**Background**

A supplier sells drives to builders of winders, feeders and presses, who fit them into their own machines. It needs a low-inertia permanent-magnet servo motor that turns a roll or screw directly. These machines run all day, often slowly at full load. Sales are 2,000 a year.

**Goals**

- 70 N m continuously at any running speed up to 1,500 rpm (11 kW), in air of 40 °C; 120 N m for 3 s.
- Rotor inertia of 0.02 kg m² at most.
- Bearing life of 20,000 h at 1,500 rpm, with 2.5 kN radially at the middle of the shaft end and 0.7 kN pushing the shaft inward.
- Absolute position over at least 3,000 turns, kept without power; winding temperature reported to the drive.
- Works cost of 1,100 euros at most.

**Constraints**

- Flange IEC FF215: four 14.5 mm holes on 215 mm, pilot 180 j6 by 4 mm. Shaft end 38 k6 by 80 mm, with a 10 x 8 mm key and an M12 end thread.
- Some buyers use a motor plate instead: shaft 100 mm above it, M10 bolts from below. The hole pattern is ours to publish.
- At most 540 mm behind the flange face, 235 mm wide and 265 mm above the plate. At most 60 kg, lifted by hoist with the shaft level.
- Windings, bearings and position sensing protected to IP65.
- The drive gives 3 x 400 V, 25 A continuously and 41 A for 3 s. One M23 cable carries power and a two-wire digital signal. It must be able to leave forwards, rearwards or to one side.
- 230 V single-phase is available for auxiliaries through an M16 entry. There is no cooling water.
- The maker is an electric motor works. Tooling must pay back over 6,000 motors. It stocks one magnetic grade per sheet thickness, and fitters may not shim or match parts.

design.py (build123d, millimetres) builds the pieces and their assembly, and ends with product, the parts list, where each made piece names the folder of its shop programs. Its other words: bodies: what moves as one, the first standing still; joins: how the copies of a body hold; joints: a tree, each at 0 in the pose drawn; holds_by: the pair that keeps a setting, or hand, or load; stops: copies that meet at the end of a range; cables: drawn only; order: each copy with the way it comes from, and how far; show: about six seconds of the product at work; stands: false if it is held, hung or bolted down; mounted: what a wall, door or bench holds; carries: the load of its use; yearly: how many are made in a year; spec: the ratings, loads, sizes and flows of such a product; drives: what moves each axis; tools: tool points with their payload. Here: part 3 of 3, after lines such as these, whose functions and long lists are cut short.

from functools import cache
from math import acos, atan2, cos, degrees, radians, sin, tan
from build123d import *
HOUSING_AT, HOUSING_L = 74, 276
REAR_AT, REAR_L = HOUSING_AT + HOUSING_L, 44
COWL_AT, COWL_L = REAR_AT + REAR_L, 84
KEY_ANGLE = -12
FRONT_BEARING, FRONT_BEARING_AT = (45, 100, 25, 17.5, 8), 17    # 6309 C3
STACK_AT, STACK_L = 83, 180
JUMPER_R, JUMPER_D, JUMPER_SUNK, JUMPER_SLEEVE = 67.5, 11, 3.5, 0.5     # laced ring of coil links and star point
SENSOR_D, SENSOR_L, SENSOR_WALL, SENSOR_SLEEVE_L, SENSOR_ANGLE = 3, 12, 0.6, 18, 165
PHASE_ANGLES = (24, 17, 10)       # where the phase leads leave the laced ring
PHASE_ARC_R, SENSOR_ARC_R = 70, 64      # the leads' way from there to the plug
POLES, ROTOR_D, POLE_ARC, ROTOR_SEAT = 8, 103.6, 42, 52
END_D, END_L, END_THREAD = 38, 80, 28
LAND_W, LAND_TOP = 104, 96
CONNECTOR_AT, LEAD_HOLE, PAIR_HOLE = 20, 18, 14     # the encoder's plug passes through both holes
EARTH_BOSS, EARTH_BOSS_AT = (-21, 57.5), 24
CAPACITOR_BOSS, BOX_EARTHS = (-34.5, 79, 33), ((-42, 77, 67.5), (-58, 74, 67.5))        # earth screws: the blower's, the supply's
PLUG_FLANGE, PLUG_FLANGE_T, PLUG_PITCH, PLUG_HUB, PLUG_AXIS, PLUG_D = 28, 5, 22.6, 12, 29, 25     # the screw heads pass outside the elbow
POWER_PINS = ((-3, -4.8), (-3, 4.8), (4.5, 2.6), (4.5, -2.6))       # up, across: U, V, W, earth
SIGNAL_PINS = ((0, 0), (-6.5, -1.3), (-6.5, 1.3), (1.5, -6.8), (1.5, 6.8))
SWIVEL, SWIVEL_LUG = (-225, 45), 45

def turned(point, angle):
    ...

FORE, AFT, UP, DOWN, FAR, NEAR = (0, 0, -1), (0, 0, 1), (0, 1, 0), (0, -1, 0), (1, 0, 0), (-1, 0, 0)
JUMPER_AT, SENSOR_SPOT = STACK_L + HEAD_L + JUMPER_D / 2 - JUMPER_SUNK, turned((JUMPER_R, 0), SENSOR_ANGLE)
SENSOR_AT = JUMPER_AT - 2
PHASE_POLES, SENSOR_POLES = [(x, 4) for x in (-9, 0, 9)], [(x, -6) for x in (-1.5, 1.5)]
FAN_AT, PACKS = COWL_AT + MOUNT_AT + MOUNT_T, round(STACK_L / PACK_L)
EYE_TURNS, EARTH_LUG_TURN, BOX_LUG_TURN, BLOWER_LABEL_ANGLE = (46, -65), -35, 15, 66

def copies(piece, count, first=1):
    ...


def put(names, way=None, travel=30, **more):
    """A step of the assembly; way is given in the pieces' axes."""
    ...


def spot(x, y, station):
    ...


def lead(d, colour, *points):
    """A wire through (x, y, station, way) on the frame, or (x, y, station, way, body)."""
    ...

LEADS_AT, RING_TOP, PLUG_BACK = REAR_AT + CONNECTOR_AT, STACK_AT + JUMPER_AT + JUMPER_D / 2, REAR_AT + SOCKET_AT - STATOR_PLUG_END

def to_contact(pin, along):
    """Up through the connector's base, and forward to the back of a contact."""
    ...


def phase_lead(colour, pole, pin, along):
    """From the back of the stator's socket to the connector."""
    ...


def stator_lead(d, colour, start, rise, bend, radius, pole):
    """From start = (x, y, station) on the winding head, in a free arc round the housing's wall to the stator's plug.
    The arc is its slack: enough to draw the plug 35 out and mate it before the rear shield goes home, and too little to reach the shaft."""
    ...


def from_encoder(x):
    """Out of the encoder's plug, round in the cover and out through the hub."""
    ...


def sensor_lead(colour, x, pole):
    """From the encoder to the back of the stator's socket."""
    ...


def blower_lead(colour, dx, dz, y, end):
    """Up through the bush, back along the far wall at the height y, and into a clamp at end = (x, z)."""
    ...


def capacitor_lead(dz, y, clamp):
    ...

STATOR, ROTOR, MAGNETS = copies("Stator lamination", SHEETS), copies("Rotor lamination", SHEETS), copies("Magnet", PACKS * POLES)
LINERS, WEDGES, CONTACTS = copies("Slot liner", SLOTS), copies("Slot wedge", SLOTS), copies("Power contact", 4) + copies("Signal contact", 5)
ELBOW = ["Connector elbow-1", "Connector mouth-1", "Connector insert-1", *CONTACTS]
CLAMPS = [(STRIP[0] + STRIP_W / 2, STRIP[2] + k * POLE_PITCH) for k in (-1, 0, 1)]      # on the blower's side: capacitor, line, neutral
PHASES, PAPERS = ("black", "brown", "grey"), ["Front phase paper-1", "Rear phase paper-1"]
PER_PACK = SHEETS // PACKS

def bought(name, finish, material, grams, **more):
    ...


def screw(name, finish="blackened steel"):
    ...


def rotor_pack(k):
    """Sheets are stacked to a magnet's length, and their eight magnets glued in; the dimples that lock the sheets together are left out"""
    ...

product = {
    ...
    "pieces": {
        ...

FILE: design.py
        "Blower label": bought("adhesive polyester label 40 x 26", "#c8c8c8 plastic", "PET", 0.3),
        "Serial label": bought("adhesive polyester label 18 x 10", "#e8e8e8 plastic", "PET", 0.05),
        "Dowel": screw("ISO2338 3x10", "steel"),
        # screws without a toothed washer carry a locking patch
        "Front bolt": screw("ISO4762 M8x35"),
        "Rear bolt": screw("ISO4762 M8x25"),
        "Shroud screw": screw("ISO7380 M5x12", "stainless steel"),
        "Shroud washer": screw("ISO7089 M5", "stainless steel"),
        "Retainer screw": screw("ISO7380 M5x12"),
        "Encoder screw": screw("ISO4762 M5x20"),
        "Tether screw": screw("ISO4762 M3x6"),
        "Cover screw": screw("ISO4762 M4x10"),
        "Earth screw": screw("ISO4762 M5x10", "zinc steel"),
        "Socket screw": screw("ISO4762 M3x8", "zinc steel"),
        "Connector screw": screw("ISO4762 M3x10"),
        "Cowl screw": screw("ISO4762 M5x16"),
        "Blower screw": screw("ISO4762 M4x10"),
        "Guard screw": screw("ISO7380 M4x10"),
        "Strip screw": screw("ISO7380 M3x8", "zinc steel"),
        "Capacitor screw": screw("ISO4762 M3x6", "zinc steel"),
        "Blower earth screw": screw("ISO4762 M4x8", "zinc steel"),
        "Lid screw": screw("ISO4762 M3x8", "stainless steel"),
    },
    "bodies": {
        "frame": ["Housing-1"],
        "rotor": ["Shaft-1", "Key-1", *ROTOR, *MAGNETS, *copies("Balance plate", 2), "Tab washer-1", "Rotor nut-1",
                  "Front bearing inner-1", "Rear bearing inner-1", "Circlip-1", "Encoder hub-1", "Encoder screw-1"],
        "impeller": ["Impeller-1"],
        "elbow": ELBOW,
    },
    "joins": [
        *[[a, b, "weld"] for a, b in zip(STATOR, STATOR[1:])],      # six laser seams in the grooves of the stack's back
        *[[sheet, "Housing-1", "press"] for sheet in STATOR],       # shrunk in
        *[[piece, "Winding-1", "glue"] for piece in (*LINERS, *PAPERS, "Link sleeve-1", "Sensor sleeve-1")],       # impregnating varnish
        *[[wedge, liner, "glue"] for wedge, liner in zip(WEDGES, LINERS)],
        ["Winding sensor-1", "Sensor sleeve-1", "glue"], ["Stator plug-1", "Stator socket-1", "snap"],
        *[[liner, STATOR[0], "glue"] for liner in LINERS],
        *[[magnet, ROTOR[k // POLES * PER_PACK], "glue"] for k, magnet in enumerate(MAGNETS)],
        *[[band, "Winding-1", "tie"] for band in copies("Lacing band", 2)],
        *[[piece, "Shaft-1", "press"] for piece in (*ROTOR, *copies("Balance plate", 2), "Front bearing inner-1", "Rear bearing inner-1", "Key-1")],
        ["Front shield-1", "Front sleeve-1", "overmould"], ["Rear shield-1", "Rear sleeve-1", "overmould"],       # cast in
        ["Seal carrier-1", "Front shield-1", "press"], ["Shaft seal-1", "Seal carrier-1", "press"],
        ["Dowel-1", "Housing-1", "press"], ["Dowel-2", "Housing-1", "press"],      # m6 pins in reamed holes, drawn size on size
        ["Encoder plug-1", "Encoder body-1", "press"],      # it latches in its socket
        ["Lead bush-1", "Cowl-1", "press"], ["Lead sleeve-1", "Rear shield-1", "press"], ["Pair sleeve-1", "Rear shield-1", "press"],
        ["Rating label-1", "Housing-1", "glue"], ["Warning label-1", "Housing-1", "glue"], ["Blower label-1", "Cowl-1", "glue"], ["Serial label-1", "Front shield-1", "glue"],
    ],
    "joints": [
        {"name": "shaft", "type": "hinge", "on": "frame", "moves": "rotor", "at": spot(0, 0, FRONT_BEARING_AT + FRONT_BEARING[2] / 2), "axis": [1, 0, 0]},
        {"name": "blower", "type": "hinge", "on": "frame", "moves": "impeller", "at": spot(0, 0, FAN_AT + 25), "axis": [1, 0, 0]},
        {"name": "connector", "type": "hinge", "on": "frame", "moves": "elbow", "at": spot(0, LAND_TOP + PLUG_HUB, REAR_AT + CONNECTOR_AT), "axis": [0, 0, 1],
         "range": list(SWIVEL), "holds_by": ["Connector base-1", "Connector elbow-1"]},
    ],
    "stops": [{"joint": "connector", "at": end, "between": ["Connector base-1", "Connector elbow-1"]} for end in SWIVEL],
    # The magnets give 0.75 T in the gap when hot. 25 A then give 70 N m at the shaft, at 310 V and 1500 rpm, and 41 A give 120 N m.
    # The loss is 790 W: copper 640, bearings and seal 30, and iron at 100 Hz 120.
    # It goes through the stack to the fins, and the blower's air takes it from there; no air enters the body.
    "drives": [
        {"joint": "shaft", "by": ["Winding-1", "Magnet-1"], "rated": 70, "peak": 120, "speed": 9000, "brake": False},
        {"joint": "blower", "by": ["Blower motor-1", "Impeller-1"], "rated": 0.08, "peak": 0.12, "speed": 16800, "brake": False},
    ],
    "tools": [{"on": "Shaft-1", "at": spot(0, 0, -END_L / 2), "payload_kg": 250}],
    "carries": [{"on": ["Shaft-1"], "newtons": 2500}],
    "stands": False,        # it rests on its four feet, but runs only bolted down by them or by its flange
    "mounted": ["Front shield-1", "Rear shield-1"],
    # Rail 1: the drive in its cabinet gives 3 x 400 V, 25 A (41 A for 3 s), through the connector's 30 A contacts, three 4 mm2 leads and the stator's plug to the winding.
    #         The earth contact goes to its own screw in the rear shield. The stop button is the drive's, and cuts this rail on two channels.
    # Rail 2: the drive gives the encoder 12 V, 0.15 A on the same screened pair that carries its data. The PT1000 is read by the encoder, through the stator's plug.
    #         The pair's jacket, the sensor's sleeve and its double PTFE leads are reinforced insulation against rail 1, tested at 4 kV (IEC 61800-5-1).
    # Rail 3: the installer's 230 V, 0.25 A supply, fused at 1 A in the cabinet, comes in by a gland with a cord grip, in the entry plug's place.
    #         Line and neutral go into the strip's free clamps, which face the entry, and earth goes under the free screw beside them.
    #         From the strip, line and neutral go to the blower's main winding and its thermal cut-out, and the capacitor feeds its second winding
    #         from the line. The blower's earth lead has a screw of its own.
    "cables": [
        *[stator_lead(3.2, colour, (*turned((JUMPER_R, 0), angle), RING_TOP), rise, 10, PHASE_ARC_R, pole) for colour, angle, rise, pole in zip(PHASES, PHASE_ANGLES, (10, 13.3, 16.6), PHASE_POLES)],
        *[phase_lead(*wire) for wire in zip(PHASES, PHASE_POLES, POWER_PINS, (-3.5, -3.5, 4))],
        lead(3.2, "green", (EARTH_BOSS[0] + turned((12, 0), -EARTH_LUG_TURN)[0], EARTH_BOSS[1] + turned((12, 0), -EARTH_LUG_TURN)[1], REAR_AT + EARTH_BOSS_AT - 2.5, (*turned((1, 0), -EARTH_LUG_TURN), 0)),
             *to_contact(POWER_PINS[3], 4)),
        lead(2.8, "orange", *from_encoder(-2), *to_contact((SIGNAL_PINS[1][0], 0), 0)),     # screened and jacketed twisted pair, to two signal contacts
        *[stator_lead(1.3, colour, (SENSOR_SPOT[0] + side, SENSOR_SPOT[1], STACK_AT + SENSOR_AT + SENSOR_L), rise, 6, SENSOR_ARC_R, pole)
          for colour, side, rise, pole in zip(("red", "white"), (-0.7, 0.7), (15, 13), SENSOR_POLES)],
        sensor_lead("red", 2, SENSOR_POLES[0]), sensor_lead("white", 4, SENSOR_POLES[1]),
        blower_lead("brown", -1, -1, 80.8, CLAMPS[0]), blower_lead("black", -1, 1, 79, CLAMPS[1]), blower_lead("blue", 1, -1, 80.8, CLAMPS[2]),
        blower_lead("green", 1, 1, BOX_EARTHS[0][1] + 2, [a + b for a, b in zip(BOX_EARTHS[0][::2], turned((11, 0), -BOX_LUG_TURN))]),
        capacitor_lead(4, 84, CLAMPS[0]), capacitor_lead(2, 86, CLAMPS[1]),
    ],
    "order": [
        put("Housing-1"),
        {"group": "stator", "steps": [
            put(STATOR[0]), *[put(sheet, AFT, 5) for sheet in STATOR[1:]],
            # the liners' flaps are folded over, and the papers' leaves laid in, as the coils go in; each is drawn in its last shape
            put(LINERS, AFT, STACK_L + 20), put(PAPERS[0], FORE), put(PAPERS[1], AFT), put("Winding-1", in_place="wound"), put(WEDGES, AFT, STACK_L + 40),
            put("Link sleeve-1", AFT), put("Sensor sleeve-1", AFT), put("Winding sensor-1", AFT), put(copies("Lacing band", 2), in_place="tied")]},
        put("@stator", FORE, 240),      # into the heated housing, whose seats and holes are cut when it has cooled
        put("Dowel-1", FORE), put("Dowel-2", AFT),
        {"group": "rotor", "steps": [
            put("Shaft-1"), put("Balance plate-1", AFT, 300),
            *[step for k in range(PACKS) for step in (rotor_pack(k), put(f"@pack {k + 1}", AFT, 300))],
            put("Balance plate-2", AFT, 120),
            put("Tab washer-1", AFT, 110), put("Rotor nut-1", AFT, 110),       # the tab is bent in only when the nut is tight
            put(["Rear bearing inner-1", "Rear bearing outer-1"], AFT, 60),
            {"group": "front", "steps": [
                put("Front sleeve-1"), put("Front shield-1", FORE, 80),     # cast round it
                put(["Front bearing inner-1", "Front bearing outer-1"], AFT, 80),
                put("Bearing retainer-1", AFT, 60), put(copies("Retainer washer", 4), AFT, 60), put(copies("Retainer screw", 4), AFT, 60), put("Shield O-ring-1", AFT)]},
            put("@front", FORE, 180), put("Circlip-1", FORE, 110)]},
        put("@rotor", FORE, 330), put(copies("Front bolt", 8), FORE, 110),
        {"group": "rear", "steps": [
            put("Rear sleeve-1"), put("Rear shield-1", AFT, 80),        # cast round it
            put("Wave spring-1", FORE, 40), put("Shield O-ring-2", FORE, 40), put("Pair sleeve-1", UP, 70), put("Lead sleeve-1", UP),
            # the connector goes on whole, and is wired while the shield lies open; two screws go straight in, and two from the side under the barrel
            put("Connector O-ring-1", UP), put(["Connector base-1", *ELBOW], UP), put(["Connector screw-1", "Connector screw-4"], UP),
            *[put(f"Connector screw-{k}", path=[[0, 0, 10.5], [0, side * 15, 10.5]]) for k, side in ((2, 1), (3, -1))],
            put("Earth lug-1", FORE, 60), put("Earth washer-1", FORE, 60), put("Earth screw-1", FORE, 70),
            put("Stator socket-1", FORE, 40), put(copies("Socket screw", 2), FORE, 50),
            put("Stator plug-1", FORE)]},       # on the stator's leads, with the shield held 35 off the housing
        put("@rear", AFT, 70), put(copies("Rear bolt", 4), AFT, 70),
        {"group": "seal", "steps": [put("Seal carrier-1"), put("Shaft seal-1", FORE), put("Carrier O-ring-1", AFT)]}, put("@seal", FORE, 110),
        put(["Encoder body-1", "Encoder hub-1"], AFT, 50), put("Encoder screw-1", AFT, 45), put(copies("Tether screw", 2), AFT, 50), put("Encoder plug-1", AFT),
        {"group": "cover", "steps": [put("Encoder cover-1"), put("Cover O-ring-1", FORE)]}, put("@cover", AFT), put(copies("Cover screw", 4), AFT),
        {"group": "blower", "steps": [
            put("Cowl-1"), put("Lead bush-1", UP), put(["Blower motor-1", "Impeller-1"], AFT, 70), put(copies("Blower washer", 4), FORE, 50), put(copies("Blower screw", 4), FORE, 50),
            put("Guard-1", AFT), put(copies("Guard screw", 2), AFT),
            put("Terminal strip-1", UP), put(copies("Strip screw", 2), UP), put("Blower earth lug-1", UP), put(copies("Blower earth washer", 2), UP), put(copies("Blower earth screw", 2), UP),
            put("Capacitor-1", UP), put("Capacitor screw-1", UP), put("Entry plug-1", NEAR),
            put("Lid gasket-1", UP), put("Box lid-1", UP), put(copies("Lid screw", 4), UP)]},
        put("@blower", AFT, 40), put(copies("Cowl screw", 4), AFT, 110),
        put("Shroud-1", NEAR, 60), put(copies("Shroud washer", 4), NEAR), put(copies("Shroud screw", 4), NEAR),
        put("Shroud-2", FAR, 60), put(copies("Shroud washer", 4, 5), FAR), put(copies("Shroud screw", 4, 5), FAR),
        put(copies("Lifting eye", 2), UP), put(["Rating label-1", "Warning label-1"], UP), put("Blower label-1", NEAR, 40), put("Serial label-1", FORE),
        put("Key-1", (*turned((1, 0), KEY_ANGLE), 0)),
    ],
    "show": [
        {"move": {"connector": -140}, "seconds": 0.8}, {"move": {"connector": 0}, "seconds": 0.7},
        {"move": {"shaft": 180, "blower": 720}, "seconds": 1},
        {"move": {"shaft": -90, "blower": 1440}, "seconds": 1},
        {"move": {"shaft": 1080, "blower": 3600}, "seconds": 2.5, "steady": True},
    ],
    "spec": {
        "grams": 51000,
        "size": [563, 210, 238], "volts": 400, "watts": 11000,
        "flows": [{"of": "air", "bar": 0.001, "in": spot(*turned((52.5, 0), 45), COWL_AT + COWL_L - 4), "out": spot(*turned((108, 0), 45), HOUSING_AT + 4), "bore": 8}],
        "mates": [["Front shield-1", "PCD 215"], ["Shaft-1", "M12"]],
        "loads": [{"on": "Shaft-1", "newtons": 700, "way": [1, 0, 0], "at": spot(0, 0, -END_L)}, {"joint": "shaft", "newton_metres": 120}],
    },
}
